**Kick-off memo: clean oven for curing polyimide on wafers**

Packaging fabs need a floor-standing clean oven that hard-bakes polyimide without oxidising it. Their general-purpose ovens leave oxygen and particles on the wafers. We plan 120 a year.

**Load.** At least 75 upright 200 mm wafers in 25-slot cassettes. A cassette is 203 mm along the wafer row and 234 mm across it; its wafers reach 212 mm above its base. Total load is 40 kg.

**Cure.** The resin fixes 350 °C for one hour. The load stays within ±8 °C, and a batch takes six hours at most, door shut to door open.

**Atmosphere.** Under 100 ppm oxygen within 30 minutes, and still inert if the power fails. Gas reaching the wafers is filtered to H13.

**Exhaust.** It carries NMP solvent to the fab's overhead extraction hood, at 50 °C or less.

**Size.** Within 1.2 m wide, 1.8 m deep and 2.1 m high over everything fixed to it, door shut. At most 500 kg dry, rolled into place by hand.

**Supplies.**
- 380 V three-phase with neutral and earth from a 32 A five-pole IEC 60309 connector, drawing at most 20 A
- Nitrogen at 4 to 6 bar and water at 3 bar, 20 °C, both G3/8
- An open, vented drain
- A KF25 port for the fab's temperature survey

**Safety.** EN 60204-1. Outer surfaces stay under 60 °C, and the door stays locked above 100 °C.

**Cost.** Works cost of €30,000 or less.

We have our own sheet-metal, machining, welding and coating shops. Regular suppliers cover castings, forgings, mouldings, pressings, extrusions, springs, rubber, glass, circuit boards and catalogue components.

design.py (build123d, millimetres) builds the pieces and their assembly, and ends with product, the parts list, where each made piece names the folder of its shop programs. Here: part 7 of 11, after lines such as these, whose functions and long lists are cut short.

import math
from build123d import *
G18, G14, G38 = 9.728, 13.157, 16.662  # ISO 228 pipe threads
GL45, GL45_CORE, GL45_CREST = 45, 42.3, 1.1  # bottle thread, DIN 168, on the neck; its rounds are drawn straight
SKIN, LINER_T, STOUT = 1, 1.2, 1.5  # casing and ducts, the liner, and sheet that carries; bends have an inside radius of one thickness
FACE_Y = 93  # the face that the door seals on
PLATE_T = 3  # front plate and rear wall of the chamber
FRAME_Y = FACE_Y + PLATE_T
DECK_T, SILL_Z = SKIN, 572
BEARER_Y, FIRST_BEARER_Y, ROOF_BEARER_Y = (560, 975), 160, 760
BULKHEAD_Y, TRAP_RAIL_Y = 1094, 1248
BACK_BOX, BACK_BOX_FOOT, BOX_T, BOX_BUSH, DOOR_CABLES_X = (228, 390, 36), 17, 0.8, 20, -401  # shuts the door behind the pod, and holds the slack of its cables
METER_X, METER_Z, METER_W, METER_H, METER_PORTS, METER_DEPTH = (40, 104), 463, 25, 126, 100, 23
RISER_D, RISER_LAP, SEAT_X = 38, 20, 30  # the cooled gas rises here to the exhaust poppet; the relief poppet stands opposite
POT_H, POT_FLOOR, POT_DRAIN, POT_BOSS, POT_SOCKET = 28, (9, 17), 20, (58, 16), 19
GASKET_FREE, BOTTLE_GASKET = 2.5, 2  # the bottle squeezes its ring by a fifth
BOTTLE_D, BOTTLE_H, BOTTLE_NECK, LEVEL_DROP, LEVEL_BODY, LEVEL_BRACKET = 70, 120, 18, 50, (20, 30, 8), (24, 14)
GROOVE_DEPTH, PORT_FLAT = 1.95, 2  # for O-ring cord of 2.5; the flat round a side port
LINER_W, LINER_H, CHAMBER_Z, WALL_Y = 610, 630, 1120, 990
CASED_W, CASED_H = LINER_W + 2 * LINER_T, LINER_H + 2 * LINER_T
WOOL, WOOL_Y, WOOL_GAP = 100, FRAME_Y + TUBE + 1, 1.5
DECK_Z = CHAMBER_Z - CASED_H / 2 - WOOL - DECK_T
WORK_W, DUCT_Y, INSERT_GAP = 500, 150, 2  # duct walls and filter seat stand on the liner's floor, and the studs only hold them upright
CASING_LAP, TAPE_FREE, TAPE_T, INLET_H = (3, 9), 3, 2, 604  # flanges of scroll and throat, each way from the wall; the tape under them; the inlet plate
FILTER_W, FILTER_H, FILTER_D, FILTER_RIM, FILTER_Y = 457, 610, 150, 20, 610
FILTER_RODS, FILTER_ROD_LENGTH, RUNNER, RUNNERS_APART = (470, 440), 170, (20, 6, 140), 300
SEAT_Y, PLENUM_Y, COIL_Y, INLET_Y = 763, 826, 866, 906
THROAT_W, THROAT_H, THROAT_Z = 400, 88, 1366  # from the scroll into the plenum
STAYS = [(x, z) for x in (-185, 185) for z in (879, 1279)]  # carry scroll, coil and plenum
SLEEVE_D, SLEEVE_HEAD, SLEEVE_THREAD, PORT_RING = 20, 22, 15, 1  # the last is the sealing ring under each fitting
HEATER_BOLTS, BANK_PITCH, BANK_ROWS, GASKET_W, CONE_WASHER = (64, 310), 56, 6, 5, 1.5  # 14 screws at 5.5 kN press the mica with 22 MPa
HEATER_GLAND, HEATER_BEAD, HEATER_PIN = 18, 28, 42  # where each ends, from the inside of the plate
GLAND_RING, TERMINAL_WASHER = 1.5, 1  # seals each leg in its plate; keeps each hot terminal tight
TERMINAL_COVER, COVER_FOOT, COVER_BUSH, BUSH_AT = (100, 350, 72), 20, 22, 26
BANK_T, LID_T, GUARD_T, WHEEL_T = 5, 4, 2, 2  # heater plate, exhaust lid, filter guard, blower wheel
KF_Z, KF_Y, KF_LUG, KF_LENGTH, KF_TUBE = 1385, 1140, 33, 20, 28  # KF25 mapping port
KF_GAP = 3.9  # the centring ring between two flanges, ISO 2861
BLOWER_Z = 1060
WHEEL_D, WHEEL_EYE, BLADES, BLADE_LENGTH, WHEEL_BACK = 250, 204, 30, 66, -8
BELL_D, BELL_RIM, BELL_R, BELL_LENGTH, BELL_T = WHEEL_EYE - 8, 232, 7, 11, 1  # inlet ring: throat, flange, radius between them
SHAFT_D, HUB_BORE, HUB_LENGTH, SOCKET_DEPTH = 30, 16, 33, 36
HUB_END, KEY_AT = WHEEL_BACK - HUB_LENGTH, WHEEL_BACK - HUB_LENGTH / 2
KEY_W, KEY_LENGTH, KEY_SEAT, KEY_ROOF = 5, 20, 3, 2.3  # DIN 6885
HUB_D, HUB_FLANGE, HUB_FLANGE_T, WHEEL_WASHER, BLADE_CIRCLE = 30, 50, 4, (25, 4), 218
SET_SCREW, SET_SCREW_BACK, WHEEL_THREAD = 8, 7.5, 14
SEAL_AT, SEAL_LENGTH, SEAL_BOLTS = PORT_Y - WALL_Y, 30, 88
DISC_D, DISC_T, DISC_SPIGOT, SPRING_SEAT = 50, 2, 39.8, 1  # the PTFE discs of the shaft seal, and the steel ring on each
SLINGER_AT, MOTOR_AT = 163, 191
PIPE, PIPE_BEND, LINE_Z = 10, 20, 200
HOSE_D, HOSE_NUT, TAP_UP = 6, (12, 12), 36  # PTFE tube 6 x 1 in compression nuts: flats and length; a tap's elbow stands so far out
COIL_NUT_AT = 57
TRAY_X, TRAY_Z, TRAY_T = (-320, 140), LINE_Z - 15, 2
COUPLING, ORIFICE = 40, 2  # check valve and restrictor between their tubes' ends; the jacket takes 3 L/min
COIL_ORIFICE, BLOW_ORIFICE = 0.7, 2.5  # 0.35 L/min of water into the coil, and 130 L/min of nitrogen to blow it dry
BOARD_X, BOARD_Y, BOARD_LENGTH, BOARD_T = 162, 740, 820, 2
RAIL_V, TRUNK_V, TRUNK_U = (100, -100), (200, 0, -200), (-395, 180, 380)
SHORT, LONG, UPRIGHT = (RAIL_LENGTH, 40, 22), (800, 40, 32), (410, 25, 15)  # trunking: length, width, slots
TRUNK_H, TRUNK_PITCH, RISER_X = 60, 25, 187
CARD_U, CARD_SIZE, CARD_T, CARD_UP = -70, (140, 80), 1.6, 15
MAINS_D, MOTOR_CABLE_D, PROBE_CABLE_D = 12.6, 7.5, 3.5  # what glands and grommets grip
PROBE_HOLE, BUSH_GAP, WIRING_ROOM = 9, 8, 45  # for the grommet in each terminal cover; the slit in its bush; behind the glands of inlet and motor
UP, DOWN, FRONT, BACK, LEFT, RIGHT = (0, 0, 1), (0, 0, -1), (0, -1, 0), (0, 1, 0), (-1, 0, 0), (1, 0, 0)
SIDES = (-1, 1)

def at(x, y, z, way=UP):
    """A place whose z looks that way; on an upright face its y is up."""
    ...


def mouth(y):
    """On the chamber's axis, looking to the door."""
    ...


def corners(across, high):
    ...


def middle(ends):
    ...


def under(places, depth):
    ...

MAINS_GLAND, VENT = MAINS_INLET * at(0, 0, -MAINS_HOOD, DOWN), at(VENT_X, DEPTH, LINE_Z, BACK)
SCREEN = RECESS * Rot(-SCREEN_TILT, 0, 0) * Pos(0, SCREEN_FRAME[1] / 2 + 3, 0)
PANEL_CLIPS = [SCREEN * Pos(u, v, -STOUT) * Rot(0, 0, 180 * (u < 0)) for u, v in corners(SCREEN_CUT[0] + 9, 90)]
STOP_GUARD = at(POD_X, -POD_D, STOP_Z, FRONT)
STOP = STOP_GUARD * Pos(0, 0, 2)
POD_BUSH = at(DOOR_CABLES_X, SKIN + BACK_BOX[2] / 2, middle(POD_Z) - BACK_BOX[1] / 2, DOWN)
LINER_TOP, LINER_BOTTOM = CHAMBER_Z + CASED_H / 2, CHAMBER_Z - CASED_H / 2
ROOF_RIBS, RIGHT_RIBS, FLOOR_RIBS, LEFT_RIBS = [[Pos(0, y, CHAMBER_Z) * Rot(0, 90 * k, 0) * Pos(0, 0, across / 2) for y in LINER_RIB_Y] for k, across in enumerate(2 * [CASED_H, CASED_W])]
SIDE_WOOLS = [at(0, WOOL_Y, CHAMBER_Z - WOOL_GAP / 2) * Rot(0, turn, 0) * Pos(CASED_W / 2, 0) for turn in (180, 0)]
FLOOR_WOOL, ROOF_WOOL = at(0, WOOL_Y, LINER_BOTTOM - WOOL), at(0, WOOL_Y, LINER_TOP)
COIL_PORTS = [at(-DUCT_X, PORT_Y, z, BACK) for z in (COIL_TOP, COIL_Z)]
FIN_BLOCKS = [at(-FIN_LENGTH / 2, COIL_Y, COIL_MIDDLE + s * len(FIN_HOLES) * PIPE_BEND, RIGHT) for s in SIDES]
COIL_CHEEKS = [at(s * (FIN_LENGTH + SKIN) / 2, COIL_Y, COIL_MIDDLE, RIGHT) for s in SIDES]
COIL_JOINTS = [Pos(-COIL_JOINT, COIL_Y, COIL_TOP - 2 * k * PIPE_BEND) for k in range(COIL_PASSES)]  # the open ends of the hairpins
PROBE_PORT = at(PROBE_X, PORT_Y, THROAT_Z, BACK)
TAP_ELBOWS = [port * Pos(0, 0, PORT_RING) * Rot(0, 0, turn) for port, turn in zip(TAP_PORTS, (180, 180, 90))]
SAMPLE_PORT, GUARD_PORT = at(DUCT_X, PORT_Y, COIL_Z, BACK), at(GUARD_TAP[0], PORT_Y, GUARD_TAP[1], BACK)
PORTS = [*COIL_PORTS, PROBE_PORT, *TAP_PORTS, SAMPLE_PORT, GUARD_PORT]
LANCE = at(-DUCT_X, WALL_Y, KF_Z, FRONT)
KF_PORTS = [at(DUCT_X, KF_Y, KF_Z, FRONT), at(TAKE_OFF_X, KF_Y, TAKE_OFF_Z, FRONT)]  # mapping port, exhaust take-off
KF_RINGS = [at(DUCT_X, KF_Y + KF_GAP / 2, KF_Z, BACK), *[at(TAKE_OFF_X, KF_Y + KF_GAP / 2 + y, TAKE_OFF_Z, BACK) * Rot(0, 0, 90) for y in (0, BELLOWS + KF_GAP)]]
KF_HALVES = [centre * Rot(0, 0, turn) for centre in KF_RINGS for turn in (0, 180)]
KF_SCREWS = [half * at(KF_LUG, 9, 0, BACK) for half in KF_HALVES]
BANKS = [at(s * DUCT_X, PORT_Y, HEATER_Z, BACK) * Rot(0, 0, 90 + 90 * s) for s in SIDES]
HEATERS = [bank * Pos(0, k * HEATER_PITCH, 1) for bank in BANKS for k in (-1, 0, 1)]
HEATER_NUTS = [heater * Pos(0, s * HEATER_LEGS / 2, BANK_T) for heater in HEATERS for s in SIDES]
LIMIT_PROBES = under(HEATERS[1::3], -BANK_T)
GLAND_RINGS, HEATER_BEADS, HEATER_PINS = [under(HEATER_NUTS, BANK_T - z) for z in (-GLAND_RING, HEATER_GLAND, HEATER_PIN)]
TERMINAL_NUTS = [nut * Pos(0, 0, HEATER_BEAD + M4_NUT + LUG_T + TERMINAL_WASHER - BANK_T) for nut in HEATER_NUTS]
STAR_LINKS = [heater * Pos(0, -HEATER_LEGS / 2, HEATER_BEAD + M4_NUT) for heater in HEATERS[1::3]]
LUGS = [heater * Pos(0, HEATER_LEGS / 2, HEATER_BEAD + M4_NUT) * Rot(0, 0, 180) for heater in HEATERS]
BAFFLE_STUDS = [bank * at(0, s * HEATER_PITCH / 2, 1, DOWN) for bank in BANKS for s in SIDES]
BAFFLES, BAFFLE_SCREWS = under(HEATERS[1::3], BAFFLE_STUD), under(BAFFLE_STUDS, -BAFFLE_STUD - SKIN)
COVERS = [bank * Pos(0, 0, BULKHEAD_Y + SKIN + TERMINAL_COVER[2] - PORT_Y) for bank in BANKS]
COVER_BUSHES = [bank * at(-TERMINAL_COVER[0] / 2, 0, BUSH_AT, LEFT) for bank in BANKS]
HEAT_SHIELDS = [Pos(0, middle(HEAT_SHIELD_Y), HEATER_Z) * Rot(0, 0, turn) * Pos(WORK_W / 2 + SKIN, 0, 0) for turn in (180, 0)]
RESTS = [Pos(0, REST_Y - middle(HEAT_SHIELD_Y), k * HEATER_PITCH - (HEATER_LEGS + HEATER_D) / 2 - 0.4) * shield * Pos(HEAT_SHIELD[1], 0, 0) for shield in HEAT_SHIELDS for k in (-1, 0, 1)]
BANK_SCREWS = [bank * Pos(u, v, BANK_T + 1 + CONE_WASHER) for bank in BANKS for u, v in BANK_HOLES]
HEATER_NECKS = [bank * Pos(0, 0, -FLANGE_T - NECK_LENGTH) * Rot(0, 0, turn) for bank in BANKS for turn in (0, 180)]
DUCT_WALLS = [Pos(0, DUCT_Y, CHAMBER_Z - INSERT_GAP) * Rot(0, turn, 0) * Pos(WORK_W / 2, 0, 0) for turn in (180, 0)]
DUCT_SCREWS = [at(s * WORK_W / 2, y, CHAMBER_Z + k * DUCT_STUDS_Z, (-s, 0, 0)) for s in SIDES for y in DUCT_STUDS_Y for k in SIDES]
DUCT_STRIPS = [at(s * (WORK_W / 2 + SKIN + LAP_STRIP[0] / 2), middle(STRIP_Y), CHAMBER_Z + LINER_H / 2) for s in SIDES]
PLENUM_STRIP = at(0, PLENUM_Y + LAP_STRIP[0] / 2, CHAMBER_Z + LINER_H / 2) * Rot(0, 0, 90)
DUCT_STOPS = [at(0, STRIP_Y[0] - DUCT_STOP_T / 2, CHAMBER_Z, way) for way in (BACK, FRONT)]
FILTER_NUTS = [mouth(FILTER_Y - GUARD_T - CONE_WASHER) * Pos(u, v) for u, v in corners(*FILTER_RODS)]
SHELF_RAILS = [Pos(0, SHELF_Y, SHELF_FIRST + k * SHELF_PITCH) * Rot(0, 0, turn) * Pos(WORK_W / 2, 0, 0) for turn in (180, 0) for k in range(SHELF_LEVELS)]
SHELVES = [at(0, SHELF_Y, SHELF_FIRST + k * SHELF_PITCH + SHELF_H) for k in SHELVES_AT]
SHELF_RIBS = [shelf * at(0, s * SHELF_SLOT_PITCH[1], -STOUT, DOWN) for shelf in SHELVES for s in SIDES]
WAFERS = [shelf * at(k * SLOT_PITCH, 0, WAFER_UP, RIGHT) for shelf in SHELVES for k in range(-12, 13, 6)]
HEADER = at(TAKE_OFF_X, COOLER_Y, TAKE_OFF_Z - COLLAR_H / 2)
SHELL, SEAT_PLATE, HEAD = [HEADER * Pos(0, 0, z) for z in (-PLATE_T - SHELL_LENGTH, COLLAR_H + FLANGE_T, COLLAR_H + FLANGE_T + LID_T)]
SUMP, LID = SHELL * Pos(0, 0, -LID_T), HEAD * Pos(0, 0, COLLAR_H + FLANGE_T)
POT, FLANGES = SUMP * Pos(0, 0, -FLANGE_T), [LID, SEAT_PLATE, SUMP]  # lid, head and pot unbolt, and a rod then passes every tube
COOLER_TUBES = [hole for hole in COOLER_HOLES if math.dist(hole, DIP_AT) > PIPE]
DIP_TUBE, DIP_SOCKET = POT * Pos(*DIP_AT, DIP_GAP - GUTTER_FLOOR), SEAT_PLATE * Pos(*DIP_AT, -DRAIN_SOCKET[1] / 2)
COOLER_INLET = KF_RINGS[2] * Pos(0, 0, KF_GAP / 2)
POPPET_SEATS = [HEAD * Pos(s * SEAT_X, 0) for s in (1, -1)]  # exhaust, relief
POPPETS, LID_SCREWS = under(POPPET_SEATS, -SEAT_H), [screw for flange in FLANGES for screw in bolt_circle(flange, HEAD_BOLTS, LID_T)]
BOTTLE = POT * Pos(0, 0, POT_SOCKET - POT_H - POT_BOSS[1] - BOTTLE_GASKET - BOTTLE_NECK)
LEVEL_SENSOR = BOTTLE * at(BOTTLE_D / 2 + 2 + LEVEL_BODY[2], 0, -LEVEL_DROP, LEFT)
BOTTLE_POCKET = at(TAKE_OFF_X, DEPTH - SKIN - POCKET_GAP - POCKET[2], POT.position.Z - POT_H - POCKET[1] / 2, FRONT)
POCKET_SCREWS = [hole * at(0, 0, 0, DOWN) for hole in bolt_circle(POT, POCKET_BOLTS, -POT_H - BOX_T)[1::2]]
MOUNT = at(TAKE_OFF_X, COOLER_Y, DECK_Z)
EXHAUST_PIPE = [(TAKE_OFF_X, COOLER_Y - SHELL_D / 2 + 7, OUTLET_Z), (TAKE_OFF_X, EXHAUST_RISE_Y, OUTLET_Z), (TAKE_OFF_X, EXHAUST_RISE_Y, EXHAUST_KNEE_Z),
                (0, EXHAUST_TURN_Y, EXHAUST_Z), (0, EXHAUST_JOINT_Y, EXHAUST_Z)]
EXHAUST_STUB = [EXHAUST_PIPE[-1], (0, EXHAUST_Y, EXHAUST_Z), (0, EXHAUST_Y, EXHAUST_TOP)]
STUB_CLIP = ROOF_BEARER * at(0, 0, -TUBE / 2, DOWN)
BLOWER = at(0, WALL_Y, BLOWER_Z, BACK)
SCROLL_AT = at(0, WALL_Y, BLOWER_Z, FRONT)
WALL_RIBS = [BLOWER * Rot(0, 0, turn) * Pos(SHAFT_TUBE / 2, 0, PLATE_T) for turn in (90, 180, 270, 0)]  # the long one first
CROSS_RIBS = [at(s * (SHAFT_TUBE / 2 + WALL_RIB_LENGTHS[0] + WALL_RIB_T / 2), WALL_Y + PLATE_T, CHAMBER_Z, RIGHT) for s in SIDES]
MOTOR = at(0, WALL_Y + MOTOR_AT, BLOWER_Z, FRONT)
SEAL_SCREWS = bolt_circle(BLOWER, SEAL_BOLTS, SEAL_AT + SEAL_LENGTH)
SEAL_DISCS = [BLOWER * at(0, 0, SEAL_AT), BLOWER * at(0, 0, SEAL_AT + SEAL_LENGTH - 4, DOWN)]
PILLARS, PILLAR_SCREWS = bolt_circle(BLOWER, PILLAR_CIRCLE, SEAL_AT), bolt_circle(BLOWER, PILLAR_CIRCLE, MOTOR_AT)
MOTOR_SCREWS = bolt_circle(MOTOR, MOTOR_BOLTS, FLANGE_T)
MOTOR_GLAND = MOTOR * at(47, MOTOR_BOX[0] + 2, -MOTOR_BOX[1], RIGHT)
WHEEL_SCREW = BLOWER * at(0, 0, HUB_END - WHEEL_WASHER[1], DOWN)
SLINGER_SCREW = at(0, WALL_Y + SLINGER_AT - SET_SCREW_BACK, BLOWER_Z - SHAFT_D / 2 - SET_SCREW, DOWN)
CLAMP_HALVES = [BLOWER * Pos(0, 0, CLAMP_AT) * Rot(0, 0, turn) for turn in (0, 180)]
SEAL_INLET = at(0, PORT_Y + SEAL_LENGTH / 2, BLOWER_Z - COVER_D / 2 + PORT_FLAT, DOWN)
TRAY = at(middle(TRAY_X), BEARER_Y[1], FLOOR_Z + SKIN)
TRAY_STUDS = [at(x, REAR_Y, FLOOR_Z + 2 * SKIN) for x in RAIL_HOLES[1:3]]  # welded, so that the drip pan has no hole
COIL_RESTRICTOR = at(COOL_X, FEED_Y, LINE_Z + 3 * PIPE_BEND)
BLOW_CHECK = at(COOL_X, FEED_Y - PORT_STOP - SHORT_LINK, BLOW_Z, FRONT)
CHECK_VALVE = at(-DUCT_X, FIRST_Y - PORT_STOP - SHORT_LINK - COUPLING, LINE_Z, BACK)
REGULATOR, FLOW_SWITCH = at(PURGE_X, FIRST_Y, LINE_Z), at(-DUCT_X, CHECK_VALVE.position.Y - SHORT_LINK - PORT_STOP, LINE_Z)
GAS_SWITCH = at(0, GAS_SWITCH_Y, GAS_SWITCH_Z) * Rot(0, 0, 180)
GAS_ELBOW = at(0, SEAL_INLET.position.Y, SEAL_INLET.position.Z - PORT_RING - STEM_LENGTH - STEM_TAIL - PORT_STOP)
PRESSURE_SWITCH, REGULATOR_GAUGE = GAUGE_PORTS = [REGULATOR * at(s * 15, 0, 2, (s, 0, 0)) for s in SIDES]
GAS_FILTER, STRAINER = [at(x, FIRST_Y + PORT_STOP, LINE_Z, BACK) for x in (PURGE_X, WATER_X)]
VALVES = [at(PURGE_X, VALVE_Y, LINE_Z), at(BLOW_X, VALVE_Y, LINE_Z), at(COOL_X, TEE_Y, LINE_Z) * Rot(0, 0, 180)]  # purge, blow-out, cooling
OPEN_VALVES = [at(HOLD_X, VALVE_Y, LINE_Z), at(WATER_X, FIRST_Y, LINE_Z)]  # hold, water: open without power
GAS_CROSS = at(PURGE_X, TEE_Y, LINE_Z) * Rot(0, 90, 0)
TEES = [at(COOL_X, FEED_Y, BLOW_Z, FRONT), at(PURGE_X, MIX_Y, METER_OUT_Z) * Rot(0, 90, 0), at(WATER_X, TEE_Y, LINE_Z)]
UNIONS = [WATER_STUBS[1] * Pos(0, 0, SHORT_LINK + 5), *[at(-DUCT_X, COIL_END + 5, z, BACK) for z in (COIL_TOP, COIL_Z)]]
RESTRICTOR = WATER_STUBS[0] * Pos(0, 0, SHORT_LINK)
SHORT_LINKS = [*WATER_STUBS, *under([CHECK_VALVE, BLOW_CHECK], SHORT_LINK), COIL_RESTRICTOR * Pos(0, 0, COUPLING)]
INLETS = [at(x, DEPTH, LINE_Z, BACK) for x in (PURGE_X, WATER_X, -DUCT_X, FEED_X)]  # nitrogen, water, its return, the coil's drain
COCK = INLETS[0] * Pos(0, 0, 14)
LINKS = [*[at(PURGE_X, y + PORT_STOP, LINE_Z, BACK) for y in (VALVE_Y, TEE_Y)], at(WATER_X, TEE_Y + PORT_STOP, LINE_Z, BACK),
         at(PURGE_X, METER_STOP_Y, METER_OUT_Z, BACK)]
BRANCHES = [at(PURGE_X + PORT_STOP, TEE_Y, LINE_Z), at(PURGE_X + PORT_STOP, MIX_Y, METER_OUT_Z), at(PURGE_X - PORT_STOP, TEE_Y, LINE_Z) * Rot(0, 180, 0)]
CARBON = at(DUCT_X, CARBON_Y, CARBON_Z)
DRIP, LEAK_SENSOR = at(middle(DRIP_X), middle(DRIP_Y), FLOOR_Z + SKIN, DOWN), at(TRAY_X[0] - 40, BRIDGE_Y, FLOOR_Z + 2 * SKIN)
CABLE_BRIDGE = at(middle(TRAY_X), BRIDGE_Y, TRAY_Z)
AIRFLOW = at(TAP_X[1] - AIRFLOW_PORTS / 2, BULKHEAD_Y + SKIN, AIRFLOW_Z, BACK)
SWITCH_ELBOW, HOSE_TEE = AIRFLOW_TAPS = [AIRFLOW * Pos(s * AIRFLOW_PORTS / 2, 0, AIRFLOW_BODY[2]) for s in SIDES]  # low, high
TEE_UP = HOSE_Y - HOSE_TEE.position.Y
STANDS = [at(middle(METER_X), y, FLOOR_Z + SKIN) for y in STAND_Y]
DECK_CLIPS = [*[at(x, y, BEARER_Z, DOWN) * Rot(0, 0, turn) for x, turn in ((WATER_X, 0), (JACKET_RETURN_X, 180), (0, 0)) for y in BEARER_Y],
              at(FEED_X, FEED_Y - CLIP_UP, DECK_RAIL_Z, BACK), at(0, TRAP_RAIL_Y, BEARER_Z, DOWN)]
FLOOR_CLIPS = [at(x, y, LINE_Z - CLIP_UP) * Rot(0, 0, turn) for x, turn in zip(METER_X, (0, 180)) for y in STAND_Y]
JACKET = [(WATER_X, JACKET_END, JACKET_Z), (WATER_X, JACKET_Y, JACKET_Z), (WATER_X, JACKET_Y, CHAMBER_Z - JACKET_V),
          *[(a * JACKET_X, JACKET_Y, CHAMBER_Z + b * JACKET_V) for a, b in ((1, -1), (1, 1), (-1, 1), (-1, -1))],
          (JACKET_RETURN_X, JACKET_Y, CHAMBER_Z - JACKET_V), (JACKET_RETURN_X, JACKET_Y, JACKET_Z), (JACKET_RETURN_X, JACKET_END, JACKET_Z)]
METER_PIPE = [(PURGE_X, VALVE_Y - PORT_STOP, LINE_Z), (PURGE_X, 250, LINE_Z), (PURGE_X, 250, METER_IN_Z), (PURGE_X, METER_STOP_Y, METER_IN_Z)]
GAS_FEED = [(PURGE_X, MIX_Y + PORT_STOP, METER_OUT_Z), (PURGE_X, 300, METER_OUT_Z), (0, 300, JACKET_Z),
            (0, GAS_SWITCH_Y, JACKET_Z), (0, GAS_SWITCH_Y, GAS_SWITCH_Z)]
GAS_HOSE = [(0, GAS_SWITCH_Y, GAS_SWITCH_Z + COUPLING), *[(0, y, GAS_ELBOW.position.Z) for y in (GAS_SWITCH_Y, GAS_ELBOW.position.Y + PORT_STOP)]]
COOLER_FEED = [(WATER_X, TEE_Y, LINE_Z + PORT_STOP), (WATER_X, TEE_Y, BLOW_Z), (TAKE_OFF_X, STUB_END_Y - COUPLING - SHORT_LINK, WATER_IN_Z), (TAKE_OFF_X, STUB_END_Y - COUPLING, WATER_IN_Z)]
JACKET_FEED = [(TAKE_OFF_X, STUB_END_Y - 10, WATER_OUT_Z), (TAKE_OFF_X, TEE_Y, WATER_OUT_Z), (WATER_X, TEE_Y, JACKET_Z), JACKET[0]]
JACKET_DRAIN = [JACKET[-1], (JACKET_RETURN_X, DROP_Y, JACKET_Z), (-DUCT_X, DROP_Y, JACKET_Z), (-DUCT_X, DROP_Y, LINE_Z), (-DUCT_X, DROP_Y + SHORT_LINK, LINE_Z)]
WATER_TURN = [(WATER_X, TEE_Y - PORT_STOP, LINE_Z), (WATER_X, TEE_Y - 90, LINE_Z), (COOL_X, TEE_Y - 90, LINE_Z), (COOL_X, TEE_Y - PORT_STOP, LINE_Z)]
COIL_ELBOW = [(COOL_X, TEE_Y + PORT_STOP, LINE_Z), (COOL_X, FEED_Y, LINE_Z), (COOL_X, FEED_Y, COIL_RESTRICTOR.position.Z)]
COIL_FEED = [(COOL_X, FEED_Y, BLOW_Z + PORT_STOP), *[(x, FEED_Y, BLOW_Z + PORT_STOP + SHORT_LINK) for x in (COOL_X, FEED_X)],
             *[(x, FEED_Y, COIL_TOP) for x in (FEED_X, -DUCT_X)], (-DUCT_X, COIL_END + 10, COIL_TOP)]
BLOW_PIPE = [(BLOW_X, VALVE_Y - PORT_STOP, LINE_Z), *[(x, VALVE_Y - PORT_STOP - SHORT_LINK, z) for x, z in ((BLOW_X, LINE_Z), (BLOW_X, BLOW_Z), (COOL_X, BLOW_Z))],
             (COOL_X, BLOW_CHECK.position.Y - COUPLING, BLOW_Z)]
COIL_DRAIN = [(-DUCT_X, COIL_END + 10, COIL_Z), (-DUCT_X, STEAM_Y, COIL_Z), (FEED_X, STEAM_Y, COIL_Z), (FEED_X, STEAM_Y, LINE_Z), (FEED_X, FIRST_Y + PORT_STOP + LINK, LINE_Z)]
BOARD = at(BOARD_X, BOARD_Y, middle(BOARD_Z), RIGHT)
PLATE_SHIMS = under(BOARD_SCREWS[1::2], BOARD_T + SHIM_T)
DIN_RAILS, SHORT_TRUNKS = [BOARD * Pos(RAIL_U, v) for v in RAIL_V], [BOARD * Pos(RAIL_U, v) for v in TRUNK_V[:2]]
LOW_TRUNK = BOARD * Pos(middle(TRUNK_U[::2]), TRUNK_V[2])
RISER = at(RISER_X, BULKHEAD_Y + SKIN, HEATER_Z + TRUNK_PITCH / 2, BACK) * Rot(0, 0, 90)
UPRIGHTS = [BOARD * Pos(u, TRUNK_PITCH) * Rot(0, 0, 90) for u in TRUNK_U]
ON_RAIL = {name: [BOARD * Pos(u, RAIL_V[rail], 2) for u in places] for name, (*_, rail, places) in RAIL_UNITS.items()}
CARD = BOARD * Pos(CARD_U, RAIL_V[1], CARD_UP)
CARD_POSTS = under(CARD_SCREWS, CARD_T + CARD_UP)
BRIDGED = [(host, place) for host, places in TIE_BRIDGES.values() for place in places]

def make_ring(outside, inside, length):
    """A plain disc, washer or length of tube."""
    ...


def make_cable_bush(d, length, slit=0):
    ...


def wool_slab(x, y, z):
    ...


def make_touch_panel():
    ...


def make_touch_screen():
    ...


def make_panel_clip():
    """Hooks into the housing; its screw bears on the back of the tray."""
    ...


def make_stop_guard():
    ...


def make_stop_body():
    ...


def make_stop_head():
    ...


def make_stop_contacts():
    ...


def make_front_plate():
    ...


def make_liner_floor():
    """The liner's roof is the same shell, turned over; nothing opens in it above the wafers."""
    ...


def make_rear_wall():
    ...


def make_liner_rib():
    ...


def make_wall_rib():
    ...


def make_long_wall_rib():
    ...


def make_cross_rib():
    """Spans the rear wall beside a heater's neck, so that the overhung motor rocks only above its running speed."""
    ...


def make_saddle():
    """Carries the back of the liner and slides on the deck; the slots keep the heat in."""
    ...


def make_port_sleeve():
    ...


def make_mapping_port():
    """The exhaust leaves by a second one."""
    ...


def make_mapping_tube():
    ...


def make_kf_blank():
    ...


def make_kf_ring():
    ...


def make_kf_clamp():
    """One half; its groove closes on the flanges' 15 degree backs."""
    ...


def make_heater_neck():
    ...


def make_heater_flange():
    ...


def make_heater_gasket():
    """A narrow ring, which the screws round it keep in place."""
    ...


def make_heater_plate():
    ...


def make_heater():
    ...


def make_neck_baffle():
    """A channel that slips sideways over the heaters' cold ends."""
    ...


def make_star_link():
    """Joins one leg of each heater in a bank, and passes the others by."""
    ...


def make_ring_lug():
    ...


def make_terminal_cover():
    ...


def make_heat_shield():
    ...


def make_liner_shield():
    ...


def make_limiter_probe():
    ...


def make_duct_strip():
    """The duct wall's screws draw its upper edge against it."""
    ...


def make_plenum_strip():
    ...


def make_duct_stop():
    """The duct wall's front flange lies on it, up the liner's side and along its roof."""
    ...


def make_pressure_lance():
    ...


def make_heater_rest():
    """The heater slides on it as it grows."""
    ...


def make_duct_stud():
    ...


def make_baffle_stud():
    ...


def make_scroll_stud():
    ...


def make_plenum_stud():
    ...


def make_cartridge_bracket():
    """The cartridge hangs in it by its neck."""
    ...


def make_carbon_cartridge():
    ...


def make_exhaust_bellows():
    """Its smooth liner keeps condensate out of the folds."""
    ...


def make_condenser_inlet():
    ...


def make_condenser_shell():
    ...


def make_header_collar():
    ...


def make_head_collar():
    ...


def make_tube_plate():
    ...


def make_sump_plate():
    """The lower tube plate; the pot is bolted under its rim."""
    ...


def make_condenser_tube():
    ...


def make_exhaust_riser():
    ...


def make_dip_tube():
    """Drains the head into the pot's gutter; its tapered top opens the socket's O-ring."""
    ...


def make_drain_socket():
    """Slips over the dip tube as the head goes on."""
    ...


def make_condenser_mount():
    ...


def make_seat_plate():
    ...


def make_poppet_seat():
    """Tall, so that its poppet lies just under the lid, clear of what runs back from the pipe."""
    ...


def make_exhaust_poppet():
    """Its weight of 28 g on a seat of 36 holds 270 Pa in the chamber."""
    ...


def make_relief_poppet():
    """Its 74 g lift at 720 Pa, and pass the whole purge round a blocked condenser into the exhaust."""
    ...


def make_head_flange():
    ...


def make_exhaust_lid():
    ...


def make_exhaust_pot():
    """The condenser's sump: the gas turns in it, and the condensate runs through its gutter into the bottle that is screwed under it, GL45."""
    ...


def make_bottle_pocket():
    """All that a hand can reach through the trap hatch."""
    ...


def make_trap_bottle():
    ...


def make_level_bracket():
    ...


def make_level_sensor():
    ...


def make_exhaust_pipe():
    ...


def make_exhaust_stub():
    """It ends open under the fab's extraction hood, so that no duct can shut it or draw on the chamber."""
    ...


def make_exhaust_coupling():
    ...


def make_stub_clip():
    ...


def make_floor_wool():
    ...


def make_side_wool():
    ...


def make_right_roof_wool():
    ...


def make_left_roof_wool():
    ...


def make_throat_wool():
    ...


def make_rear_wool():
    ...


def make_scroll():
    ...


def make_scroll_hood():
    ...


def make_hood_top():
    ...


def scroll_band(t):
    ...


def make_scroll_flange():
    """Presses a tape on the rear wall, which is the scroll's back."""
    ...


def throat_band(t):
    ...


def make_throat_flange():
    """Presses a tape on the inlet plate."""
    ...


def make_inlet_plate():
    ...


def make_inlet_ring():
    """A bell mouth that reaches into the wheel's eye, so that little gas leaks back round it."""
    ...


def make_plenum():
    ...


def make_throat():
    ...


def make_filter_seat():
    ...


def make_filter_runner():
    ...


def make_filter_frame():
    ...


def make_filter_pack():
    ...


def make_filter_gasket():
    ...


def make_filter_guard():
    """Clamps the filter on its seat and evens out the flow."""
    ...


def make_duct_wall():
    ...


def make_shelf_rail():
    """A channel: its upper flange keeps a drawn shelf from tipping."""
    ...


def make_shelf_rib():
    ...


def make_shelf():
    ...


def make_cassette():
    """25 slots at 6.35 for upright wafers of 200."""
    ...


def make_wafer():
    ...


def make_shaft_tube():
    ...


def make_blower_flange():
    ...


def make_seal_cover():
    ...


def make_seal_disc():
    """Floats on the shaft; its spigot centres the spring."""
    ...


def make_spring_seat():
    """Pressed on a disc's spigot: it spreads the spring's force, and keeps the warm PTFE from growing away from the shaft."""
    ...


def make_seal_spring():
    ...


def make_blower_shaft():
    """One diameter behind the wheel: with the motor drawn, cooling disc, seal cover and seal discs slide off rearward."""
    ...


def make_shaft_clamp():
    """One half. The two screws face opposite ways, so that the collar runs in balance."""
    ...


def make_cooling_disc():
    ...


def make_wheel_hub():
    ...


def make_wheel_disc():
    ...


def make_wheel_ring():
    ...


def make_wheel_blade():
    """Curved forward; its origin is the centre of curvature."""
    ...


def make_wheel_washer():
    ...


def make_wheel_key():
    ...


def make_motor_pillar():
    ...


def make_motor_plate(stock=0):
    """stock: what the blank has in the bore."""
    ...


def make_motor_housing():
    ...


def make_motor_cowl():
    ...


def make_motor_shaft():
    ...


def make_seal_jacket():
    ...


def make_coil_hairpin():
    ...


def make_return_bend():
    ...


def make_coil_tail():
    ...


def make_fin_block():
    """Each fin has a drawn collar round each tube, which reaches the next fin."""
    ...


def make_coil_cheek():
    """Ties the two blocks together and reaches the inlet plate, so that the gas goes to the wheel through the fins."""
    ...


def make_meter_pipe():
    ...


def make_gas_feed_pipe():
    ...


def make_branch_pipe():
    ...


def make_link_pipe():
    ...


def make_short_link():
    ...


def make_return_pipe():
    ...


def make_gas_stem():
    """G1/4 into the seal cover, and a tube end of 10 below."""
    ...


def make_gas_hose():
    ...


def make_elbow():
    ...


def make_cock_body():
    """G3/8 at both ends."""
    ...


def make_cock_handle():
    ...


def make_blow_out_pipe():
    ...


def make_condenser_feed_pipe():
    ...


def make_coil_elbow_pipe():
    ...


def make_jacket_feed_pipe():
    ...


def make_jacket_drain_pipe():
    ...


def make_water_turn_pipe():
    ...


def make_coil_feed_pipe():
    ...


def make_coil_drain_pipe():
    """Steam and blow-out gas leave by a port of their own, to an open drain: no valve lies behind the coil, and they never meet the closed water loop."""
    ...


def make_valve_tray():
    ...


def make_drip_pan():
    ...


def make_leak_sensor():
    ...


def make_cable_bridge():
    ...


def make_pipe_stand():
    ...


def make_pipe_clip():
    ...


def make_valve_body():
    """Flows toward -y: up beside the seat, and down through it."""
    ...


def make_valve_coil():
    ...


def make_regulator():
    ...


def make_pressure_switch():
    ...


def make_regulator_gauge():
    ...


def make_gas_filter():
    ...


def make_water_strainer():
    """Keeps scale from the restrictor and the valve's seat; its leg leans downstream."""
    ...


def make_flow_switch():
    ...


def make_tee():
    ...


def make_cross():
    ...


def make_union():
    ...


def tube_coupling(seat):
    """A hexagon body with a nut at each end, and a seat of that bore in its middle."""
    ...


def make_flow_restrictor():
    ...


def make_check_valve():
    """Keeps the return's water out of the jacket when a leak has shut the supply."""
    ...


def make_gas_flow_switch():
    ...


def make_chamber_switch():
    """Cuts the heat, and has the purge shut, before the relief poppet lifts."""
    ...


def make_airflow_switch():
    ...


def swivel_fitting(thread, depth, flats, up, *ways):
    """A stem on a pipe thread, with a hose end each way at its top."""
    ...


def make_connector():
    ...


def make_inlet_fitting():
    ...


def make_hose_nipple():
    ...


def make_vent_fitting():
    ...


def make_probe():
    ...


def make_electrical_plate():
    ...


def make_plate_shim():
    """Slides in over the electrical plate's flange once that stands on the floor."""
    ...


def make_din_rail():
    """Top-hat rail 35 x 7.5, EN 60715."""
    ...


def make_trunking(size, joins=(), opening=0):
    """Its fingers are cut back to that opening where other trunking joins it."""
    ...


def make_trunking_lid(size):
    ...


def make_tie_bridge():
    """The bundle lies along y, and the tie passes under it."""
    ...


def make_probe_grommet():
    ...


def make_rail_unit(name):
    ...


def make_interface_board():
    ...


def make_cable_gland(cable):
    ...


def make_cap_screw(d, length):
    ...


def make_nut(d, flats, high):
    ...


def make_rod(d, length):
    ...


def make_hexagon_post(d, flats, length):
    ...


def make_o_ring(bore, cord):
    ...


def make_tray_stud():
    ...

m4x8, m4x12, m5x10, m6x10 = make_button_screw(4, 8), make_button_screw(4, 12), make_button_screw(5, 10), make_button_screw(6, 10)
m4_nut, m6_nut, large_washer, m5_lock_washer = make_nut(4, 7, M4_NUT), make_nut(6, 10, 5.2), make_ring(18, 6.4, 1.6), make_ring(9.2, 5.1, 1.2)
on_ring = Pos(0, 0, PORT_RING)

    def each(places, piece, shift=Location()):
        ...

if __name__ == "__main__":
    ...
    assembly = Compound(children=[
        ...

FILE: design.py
        POD_BUSH * make_cable_bush(BOX_BUSH, 6),  # Box bush-1
        SCREEN * make_touch_panel(),  # Touch panel-1
        SCREEN * make_touch_screen(),  # Touch screen-1
        *each(PANEL_CLIPS, make_panel_clip()),  # Panel clip
        STOP_GUARD * make_stop_guard(),  # Stop guard-1
        STOP * make_stop_body(),  # Emergency stop body-1
        STOP * make_stop_head(),  # Emergency stop head-1
        STOP * Pos(0, 0, -8 - SKIN) * make_ring(29, 22, 6),  # Emergency stop nut-1
        STOP * make_stop_contacts(),  # Emergency stop contacts-1

        mouth(FACE_Y) * make_front_plate(),  # Front plate-1
        mouth(FRAME_Y) * Rot(0, 0, 180) * make_liner_floor(),  # Liner floor-1
        mouth(FRAME_Y) * make_liner_floor(),  # Liner roof-1
        mouth(WALL_Y) * make_rear_wall(),  # Rear wall-1
        *each(ROOF_RIBS + RIGHT_RIBS + LEFT_RIBS + FLOOR_RIBS, make_liner_rib()),  # Liner rib
        WALL_RIBS[0] * make_long_wall_rib(),  # Long wall rib-1
        *each(WALL_RIBS[1:], make_wall_rib()),  # Wall rib
        *each(CROSS_RIBS, make_cross_rib()),  # Cross rib
        *each(DUCT_STRIPS, make_duct_strip()),  # Duct strip
        PLENUM_STRIP * make_plenum_strip(),  # Plenum strip-1
        *each(DUCT_STOPS, make_duct_stop()),  # Duct stop
        at(0, BEARER_Y[1], DECK_Z + DECK_T) * make_saddle(),  # Saddle-1
        Pos(*JACKET[0]) * make_seal_jacket(),  # Seal jacket-1
        *each(PORTS, make_port_sleeve()),  # Port sleeve
        *each([*PORTS, SEAL_INLET], make_ring(17, 13.3, PORT_RING)),  # Port ring
        GUARD_PORT * on_ring * make_chamber_switch(),  # Chamber pressure switch-1
        LANCE * make_pressure_lance(),  # Pressure lance-1
        *each(KF_PORTS, make_mapping_port()),  # Mapping port
        *each(KF_PORTS, make_mapping_tube(), Pos(0, 0, KF_LENGTH)),  # Mapping tube
        *each(KF_RINGS, make_kf_ring()),  # KF ring
        *each(KF_RINGS, make_o_ring(28, 5)),  # KF seal
        KF_RINGS[0] * Pos(0, 0, KF_GAP / 2) * make_kf_blank(),  # KF blank-1
        *each(KF_HALVES, make_kf_clamp()),  # KF clamp
        *each(KF_SCREWS, make_cap_screw(5, 20)),  # KF screw
        *each(HEATER_NECKS, make_heater_neck()),  # Heater neck
        *each(BANKS, make_heater_flange()),  # Heater flange
        *each(BANKS, make_heater_gasket()),  # Heater gasket
        *each(BANKS, make_heater_plate(), Pos(0, 0, 1)),  # Heater plate
        *each(HEATERS, make_heater()),  # Heater
        *each(HEATER_BEADS, make_ring(10, 4, HEATER_BEAD - HEATER_GLAND)),  # Ceramic bead
        *each(HEATER_PINS, make_rod(4, HEATER_PIN - HEATER_GLAND)),  # Cold pin
        *each(GLAND_RINGS, make_ring(22, 16.2, GLAND_RING)),  # Gland ring
        *each(HEATER_NUTS, make_nut(16, 24, 8)),  # Heater nut
        *each(under(BANK_SCREWS + FILTER_NUTS, CONE_WASHER), make_ring(14, 6.4, CONE_WASHER)),  # Conical washer
        *each(BAFFLE_STUDS, make_baffle_stud()),  # Baffle stud
        *each(BAFFLES, make_neck_baffle()),  # Neck baffle
        *each(under(TERMINAL_NUTS, TERMINAL_WASHER), make_ring(9, 4.3, TERMINAL_WASHER)),  # Terminal washer
        *each(TERMINAL_NUTS, m4_nut),  # Terminal nut
        *each(STAR_LINKS, make_star_link()),  # Star link
        *each(LUGS, make_ring_lug()),  # Ring lug
        *each(COVERS, make_terminal_cover()),  # Terminal cover
        *each(COVER_BUSHES, make_cable_bush(COVER_BUSH, 6, BUSH_GAP)),  # Cover bush
        *each(COVERS, make_probe_grommet()),  # Probe grommet
        PROBE_PORT * on_ring * make_probe(),  # Temperature probe-1
        *each(LIMIT_PROBES, make_limiter_probe()),  # Limiter probe
        SAMPLE_PORT * on_ring * make_hose_nipple(),  # Hose nipple-1
        *each(TAP_ELBOWS, swivel_fitting(G14, 10, 17, TAP_UP, BACK)),  # Tap elbow

        KF_RINGS[1] * Pos(0, 0, KF_GAP / 2) * make_exhaust_bellows(),  # Exhaust bellows-1
        COOLER_INLET * make_condenser_inlet(),  # Condenser inlet-1
        SHELL * make_condenser_shell(),  # Condenser shell-1
        HEADER * Pos(0, 0, -PLATE_T) * make_tube_plate(),  # Tube plate-1
        SUMP * make_sump_plate(),  # Sump plate-1
        *each([SUMP * Pos(x, y) for x, y in COOLER_TUBES], make_condenser_tube()),  # Condenser tube
        SUMP * Pos(SEAT_X, 0) * make_exhaust_riser(),  # Exhaust riser-1
        DIP_TUBE * make_dip_tube(),  # Dip tube-1
        DIP_SOCKET * make_drain_socket(),  # Drain socket-1
        DIP_SOCKET * make_o_ring(PIPE, 2),  # Drain O-ring-1
        MOUNT * make_condenser_mount(),  # Condenser mount-1
        HEADER * make_header_collar(),  # Header collar-1
        SEAT_PLATE * make_seat_plate(),  # Seat plate-1
        *each(POPPET_SEATS, make_poppet_seat()),  # Poppet seat
        POPPETS[0] * make_exhaust_poppet(),  # Exhaust poppet-1
        POPPETS[1] * make_relief_poppet(),  # Relief poppet-1
        HEAD * make_head_collar(),  # Head collar-1
        *each(FLANGES, make_head_flange()),  # Head flange
        *each(under(FLANGES, GROOVE_DEPTH / 2), make_o_ring(118, 2.5)),  # Lid O-ring
        LID * make_exhaust_lid(),  # Exhaust lid-1
        *each(LID_SCREWS, make_cap_screw(5, 12)),  # Lid screw
        POT * make_exhaust_pot(),  # Exhaust pot-1
        BOTTLE * Pos(0, 0, BOTTLE_NECK - (GASKET_FREE - BOTTLE_GASKET) / 2) * make_ring(GL45, POT_DRAIN + 10, GASKET_FREE),  # Bottle gasket-1
        BOTTLE * make_trap_bottle(),  # Trap bottle-1
        BOTTLE_POCKET * make_bottle_pocket(),  # Bottle pocket-1
        *each(POCKET_SCREWS, m5x10),  # Pocket screw
        POT * make_level_bracket(),  # Level bracket-1
        LEVEL_SENSOR * make_level_sensor(),  # Level sensor-1
        Pos(*EXHAUST_PIPE[0]) * make_exhaust_pipe(),  # Exhaust pipe-1
        at(*EXHAUST_STUB[0], BACK) * make_exhaust_coupling(),  # Exhaust coupling-1
        Pos(*EXHAUST_STUB[0]) * make_exhaust_stub(),  # Exhaust stub-1
        STUB_CLIP * make_stub_clip(),  # Stub clip-1

        FLOOR_WOOL * make_floor_wool(),  # Floor wool-1
        at(0, WALL_Y + 1, LINER_BOTTOM - WOOL) * wool_slab(CASED_W + 2 * WOOL, BULKHEAD_Y - WALL_Y - 1, WOOL),  # Heel wool-1
        *each(SIDE_WOOLS, make_side_wool()),  # Side wool
        ROOF_WOOL * make_left_roof_wool(),  # Left roof wool-1
        ROOF_WOOL * make_right_roof_wool(),  # Right roof wool-1
        mouth(WOOL_Y) * make_throat_wool(),  # Throat wool-1
        mouth(BULKHEAD_Y) * make_rear_wool(),  # Rear wool-1

        *each(DUCT_SCREWS, make_duct_stud(), Pos(0, 0, (WORK_W - LINER_W) / 2)),  # Duct stud
        *each([at(x, WALL_Y, z, FRONT) for x, z in STAYS], make_scroll_stud()),  # Scroll stud
        *each([at(x, INLET_Y, z, FRONT) for x, z in STAYS], make_plenum_stud()),  # Plenum stud
        SCROLL_AT * make_scroll(),  # Scroll-1
        SCROLL_AT * make_scroll_hood(),  # Scroll hood-1
        SCROLL_AT * make_hood_top(),  # Hood top-1
        SCROLL_AT * Pos(0, 0, TAPE_T) * make_scroll_flange(),  # Scroll flange-1
        SCROLL_AT * Pos(0, 0, (TAPE_T - TAPE_FREE) / 2) * scroll_band(TAPE_FREE),  # Scroll gasket-1
        mouth(INLET_Y) * make_inlet_plate(),  # Inlet plate-1
        at(0, INLET_Y + BELL_LENGTH, BLOWER_Z, FRONT) * make_inlet_ring(),  # Inlet ring-1
        *each(COIL_JOINTS[::2], make_coil_hairpin()),  # Coil hairpin
        *each(COIL_JOINTS[1:-1:2], make_return_bend()),  # Return bend
        *each([COIL_JOINTS[0], COIL_JOINTS[-1]], make_coil_tail()),  # Coil tail
        *each(FIN_BLOCKS, make_fin_block()),  # Fin block
        *each(COIL_CHEEKS, make_coil_cheek()),  # Coil cheek
        at(0, PLENUM_Y, CHAMBER_Z, BACK) * make_plenum(),  # Plenum-1
        *each([at(0, PLENUM_Y, THROAT_Z, BACK) * Rot(0, 0, turn) for turn in (0, 180)], make_throat()),  # Throat
        at(0, INLET_Y - TAPE_T, THROAT_Z, FRONT) * make_throat_flange(),  # Throat flange-1
        at(0, INLET_Y + (TAPE_FREE - TAPE_T) / 2, THROAT_Z, FRONT) * throat_band(TAPE_FREE),  # Throat gasket-1
        mouth(SEAT_Y) * make_filter_seat(),  # Filter seat-1
        *each([mouth(SEAT_Y + 5 - FILTER_ROD_LENGTH) * Pos(u, v) for u, v in corners(*FILTER_RODS)], make_rod(6, FILTER_ROD_LENGTH)),  # Filter rod
        *each([mouth(SEAT_Y) * Pos(s * RUNNERS_APART / 2, -(FILTER_H + RUNNER[1]) / 2) for s in SIDES], make_filter_runner()),  # Filter runner
        mouth(FILTER_Y) * make_filter_frame(),  # Filter frame-1
        mouth(FILTER_Y) * make_filter_pack(),  # Filter pack-1
        mouth(SEAT_Y) * make_filter_gasket(),  # Filter gasket-1
        mouth(FILTER_Y) * make_filter_guard(),  # Filter guard-1
        *each(FILTER_NUTS, m6_nut),  # Filter nut
        *each(DUCT_WALLS, make_duct_wall()),  # Duct wall
        *each(SHELF_RAILS, make_shelf_rail()),  # Shelf rail
        *each(HEAT_SHIELDS, make_heat_shield()),  # Heat shield
        *each(HEAT_SHIELDS, make_liner_shield()),  # Liner shield
        *each(RESTS, make_heater_rest()),  # Heater rest

        *each(SHELVES, make_shelf()),  # Shelf
        *each(SHELF_RIBS, make_shelf_rib()),  # Shelf rib
        *each(SHELVES, make_cassette()),  # Cassette
        *each(WAFERS, make_wafer()),  # Wafer

        BLOWER * Pos(0, 0, PLATE_T) * make_shaft_tube(),  # Shaft tube-1
        BLOWER * Pos(0, 0, SEAL_AT) * make_blower_flange(),  # Blower flange-1
        BLOWER * Pos(0, 0, SEAL_AT) * make_seal_cover(),  # Seal cover-1
        BLOWER * Pos(0, 0, SEAL_AT + 0.975) * make_o_ring(70, 2.5),  # Cover O-ring-1
        *each(SEAL_DISCS, make_seal_disc()),  # Seal disc
        *each(SEAL_DISCS, make_spring_seat(), Pos(0, 0, DISC_T)),  # Spring seat
        SEAL_DISCS[0] * Pos(0, 0, DISC_T + SPRING_SEAT) * make_seal_spring(),  # Seal spring-1
        *each(SEAL_SCREWS, make_cap_screw(5, 40), Pos(0, 0, 1.2)),  # Cover screw
        *each(PILLARS, make_motor_pillar()),  # Motor pillar
        MOTOR * make_motor_plate(),  # Motor plate-1
        *each(PILLAR_SCREWS, make_ring(14.8, 8.1, 2)),  # Pillar lock washer
        *each(PILLAR_SCREWS, make_cap_screw(8, 20), Pos(0, 0, 2)),  # Pillar screw
        *each(MOTOR_SCREWS, make_ring(11.8, 6.1, 1.6)),  # Motor lock washer
        *each(MOTOR_SCREWS, make_cap_screw(6, 20), Pos(0, 0, 1.6)),  # Motor screw
        MOTOR * make_motor_housing(),  # Motor housing-1
        MOTOR * make_motor_cowl(),  # Motor cowl-1
        MOTOR * make_motor_shaft(),  # Motor shaft-1
        MOTOR_GLAND * make_cable_gland(MOTOR_CABLE_D),  # Motor gland-1
        BLOWER * make_blower_shaft(),  # Blower shaft-1
        BLOWER * Pos(0, 0, SLINGER_AT) * make_cooling_disc(),  # Cooling disc-1
        SLINGER_SCREW * make_rod(5, SET_SCREW),  # Set screw-1
        *each(CLAMP_HALVES, make_shaft_clamp()),  # Shaft clamp
        BLOWER * Pos(0, HUB_BORE / 2 - KEY_SEAT, KEY_AT) * make_wheel_key(),  # Wheel key-1
        BLOWER * Pos(0, 0, WHEEL_BACK) * make_wheel_hub(),  # Wheel hub-1
        BLOWER * Pos(0, 0, WHEEL_BACK - WHEEL_T) * make_wheel_disc(),  # Wheel disc-1
        *each([BLOWER * Rot(0, 0, k * 360 / BLADES) * Pos(BLADE_CIRCLE / 2, 0, WHEEL_BACK - WHEEL_T) for k in range(BLADES)], make_wheel_blade()),  # Wheel blade
        BLOWER * Pos(0, 0, WHEEL_BACK - 2 * WHEEL_T - BLADE_LENGTH) * make_wheel_ring(),  # Wheel ring-1
        BLOWER * at(0, 0, HUB_END, DOWN) * make_wheel_washer(),  # Wheel washer-1
        WHEEL_SCREW * make_ring(10.8, 6.5, 2.2),  # Wheel lock washer-1

        TRAY * make_valve_tray(),  # Valve tray-1
        *each(TRAY_STUDS, make_tray_stud()),  # Tray stud
        *each(TRAY_STUDS, make_nut(5, 8, 4.7), Pos(0, 0, TRAY_T)),  # Tray nut
        *each(VALVES, make_valve_body()),  # Valve body
        *each(VALVES, make_valve_coil()),  # Valve coil
        *each([*VALVES, *OPEN_VALVES], make_nut(8, 13, 4), Pos(0, 0, COIL_NUT_AT)),  # Valve nut
        *each(VALVES, make_ring(9, 0, 32), Pos(0, 0, 6)),  # Valve plunger
        *each(OPEN_VALVES, make_valve_body()),  # Open valve body
        *each(OPEN_VALVES, make_valve_coil()),  # Open valve coil
        *each(OPEN_VALVES, make_ring(9, 0, 32), Pos(0, 0, 9)),  # Open valve plunger
        REGULATOR * make_regulator(),  # Regulator-1
        PRESSURE_SWITCH * make_pressure_switch(),  # Pressure switch-1
        REGULATOR_GAUGE * make_regulator_gauge(),  # Regulator gauge-1
        GAS_FILTER * make_gas_filter(),  # Gas filter-1
        STRAINER * make_water_strainer(),  # Water strainer-1
        FLOW_SWITCH * make_flow_switch(),  # Flow switch-1
        GAS_SWITCH * make_gas_flow_switch(),  # Gas flow switch-1
        *each(TEES, make_tee()),  # Tee
        GAS_CROSS * make_cross(),  # Cross-1
        *each(UNIONS, make_union()),  # Union
        RESTRICTOR * make_flow_restrictor(),  # Flow restrictor-1
        COIL_RESTRICTOR * tube_coupling(COIL_ORIFICE),  # Coil restrictor-1
        CHECK_VALVE * make_check_valve(),  # Check valve-1
        BLOW_CHECK * tube_coupling(BLOW_ORIFICE),  # Gas check valve-1
        *each(COIL_PORTS, make_connector(), on_ring),  # Tube connector
        *each(INLETS, make_inlet_fitting()),  # Inlet fitting
        *each(INLETS, make_nut(24, 30, 6), at(0, 0, -SKIN, DOWN)),  # Inlet nut
        COCK * make_cock_body(),  # Lockout valve body-1
        COCK * make_cock_handle(),  # Lockout valve handle-1
        *each(LINKS, make_link_pipe()),  # Link pipe
        *each(SHORT_LINKS, make_short_link()),  # Short link
        *each(BRANCHES, make_branch_pipe()),  # Branch pipe
        *each([Pos(x, *METER_PIPE[0][1:]) for x in METER_X], make_meter_pipe()),  # Meter pipe
        Pos(*GAS_FEED[0]) * make_gas_feed_pipe(),  # Gas feed pipe-1
        Pos(*GAS_HOSE[0]) * make_gas_hose(),  # Gas hose-1
        GAS_ELBOW * make_elbow(),  # Gas elbow-1
        SEAL_INLET * on_ring * make_gas_stem(),  # Gas stem-1
        CHECK_VALVE * Pos(0, 0, COUPLING) * make_return_pipe(),  # Return pipe-1
        Pos(*BLOW_PIPE[0]) * make_blow_out_pipe(),  # Blow out pipe-1
        Pos(*COOLER_FEED[0]) * make_condenser_feed_pipe(),  # Condenser feed pipe-1
        Pos(*JACKET_FEED[0]) * make_jacket_feed_pipe(),  # Jacket feed pipe-1
        Pos(*JACKET_DRAIN[0]) * make_jacket_drain_pipe(),  # Jacket drain pipe-1
        Pos(*WATER_TURN[0]) * make_water_turn_pipe(),  # Water turn pipe-1
        Pos(*COIL_ELBOW[0]) * make_coil_elbow_pipe(),  # Coil elbow pipe-1
        Pos(*COIL_FEED[0]) * make_coil_feed_pipe(),  # Coil feed pipe-1
        Pos(*COIL_DRAIN[0]) * make_coil_drain_pipe(),  # Coil drain pipe-1
        *each(STANDS, make_pipe_stand()),  # Pipe stand
        *each(DECK_CLIPS + FLOOR_CLIPS, make_pipe_clip()),  # Pipe clip
        VENT * make_vent_fitting(),  # Vent fitting-1
        *each([VENT * at(0, 0, -SKIN, DOWN), CARBON * Pos(0, 0, STOUT)], make_nut(12, 18, 6)),  # Fitting nut
        CARBON * make_cartridge_bracket(),  # Cartridge bracket-1
        CARBON * make_carbon_cartridge(),  # Carbon cartridge-1
        AIRFLOW * make_airflow_switch(),  # Airflow switch-1
        HOSE_TEE * swivel_fitting(G18, 7, 13, TEE_UP, FRONT, BACK),  # Hose tee-1
        SWITCH_ELBOW * swivel_fitting(G18, 7, 13, TEE_UP, BACK),  # Switch elbow-1
        DRIP * make_drip_pan(),  # Drip pan-1
        LEAK_SENSOR * make_leak_sensor(),  # Leak sensor-1
        CABLE_BRIDGE * make_cable_bridge(),  # Cable bridge-1

        BOARD * make_electrical_plate(),  # Electrical plate-1
        *each(PLATE_SHIMS, make_plate_shim()),  # Plate shim
        *each(DIN_RAILS, make_din_rail()),  # DIN rail
        *each(SHORT_TRUNKS, make_trunking(SHORT)),  # Short trunking
        *each([LOW_TRUNK, RISER], make_trunking(LONG, [u - middle(TRUNK_U[::2]) for u in TRUNK_U], UPRIGHT[1])),  # Long trunking
        *each(UPRIGHTS, make_trunking(UPRIGHT, [v - TRUNK_PITCH for v in TRUNK_V[:2]], SHORT[1])),  # Upright trunking
        *each(SHORT_TRUNKS, make_trunking_lid(SHORT)),  # Short trunking lid
        *each([LOW_TRUNK, RISER], make_trunking_lid(LONG)),  # Long trunking lid
        *each(UPRIGHTS, make_trunking_lid(UPRIGHT)),  # Upright trunking lid
        *each([place for _, place in BRIDGED], make_tie_bridge()),  # Tie bridge
        *each(ON_RAIL["Main breaker"], make_rail_unit("Main breaker")),  # Main breaker
        *each(ON_RAIL["Control breaker"], make_rail_unit("Control breaker")),  # Control breaker
        *each(ON_RAIL["Power supply"], make_rail_unit("Power supply")),  # Power supply
        *each(ON_RAIL["Motor breaker"], make_rail_unit("Motor breaker")),  # Motor breaker
        *each(ON_RAIL["Motor contactor"], make_rail_unit("Motor contactor")),  # Motor contactor
        *each(ON_RAIL["Heater fuses"], make_rail_unit("Heater fuses")),  # Heater fuses
        *each(ON_RAIL["Heater contactor"], make_rail_unit("Heater contactor")),  # Heater contactor
        *each(ON_RAIL["Current monitor"], make_rail_unit("Current monitor")),  # Current monitor
        *each(ON_RAIL["Temperature limiter"], make_rail_unit("Temperature limiter")),  # Temperature limiter
        *each(ON_RAIL["Controller"], make_rail_unit("Controller")),  # Controller
        *each(ON_RAIL["Analogue module"], make_rail_unit("Analogue module")),  # Analogue module
        *each(ON_RAIL["Safety relay"], make_rail_unit("Safety relay")),  # Safety relay
        *each(ON_RAIL["Valve relay"], make_rail_unit("Valve relay")),  # Valve relay
        *each(ON_RAIL["Distribution block"], make_rail_unit("Distribution block")),  # Distribution block
        *each(ON_RAIL["Rail terminal"], make_rail_unit("Rail terminal")),  # Rail terminal
        *each(ON_RAIL["Earth terminal"], make_rail_unit("Earth terminal")),  # Earth terminal
        *each(ON_RAIL["End stop"], make_rail_unit("End stop")),  # End stop
        *each(CARD_POSTS, make_hexagon_post(3, 5.5, CARD_UP)),  # Board post
        *each(CARD_POSTS, make_nut(3, 5.5, 2.4), at(0, 0, -BOARD_T, DOWN)),  # Board nut
        CARD * make_interface_board(),  # Interface board-1
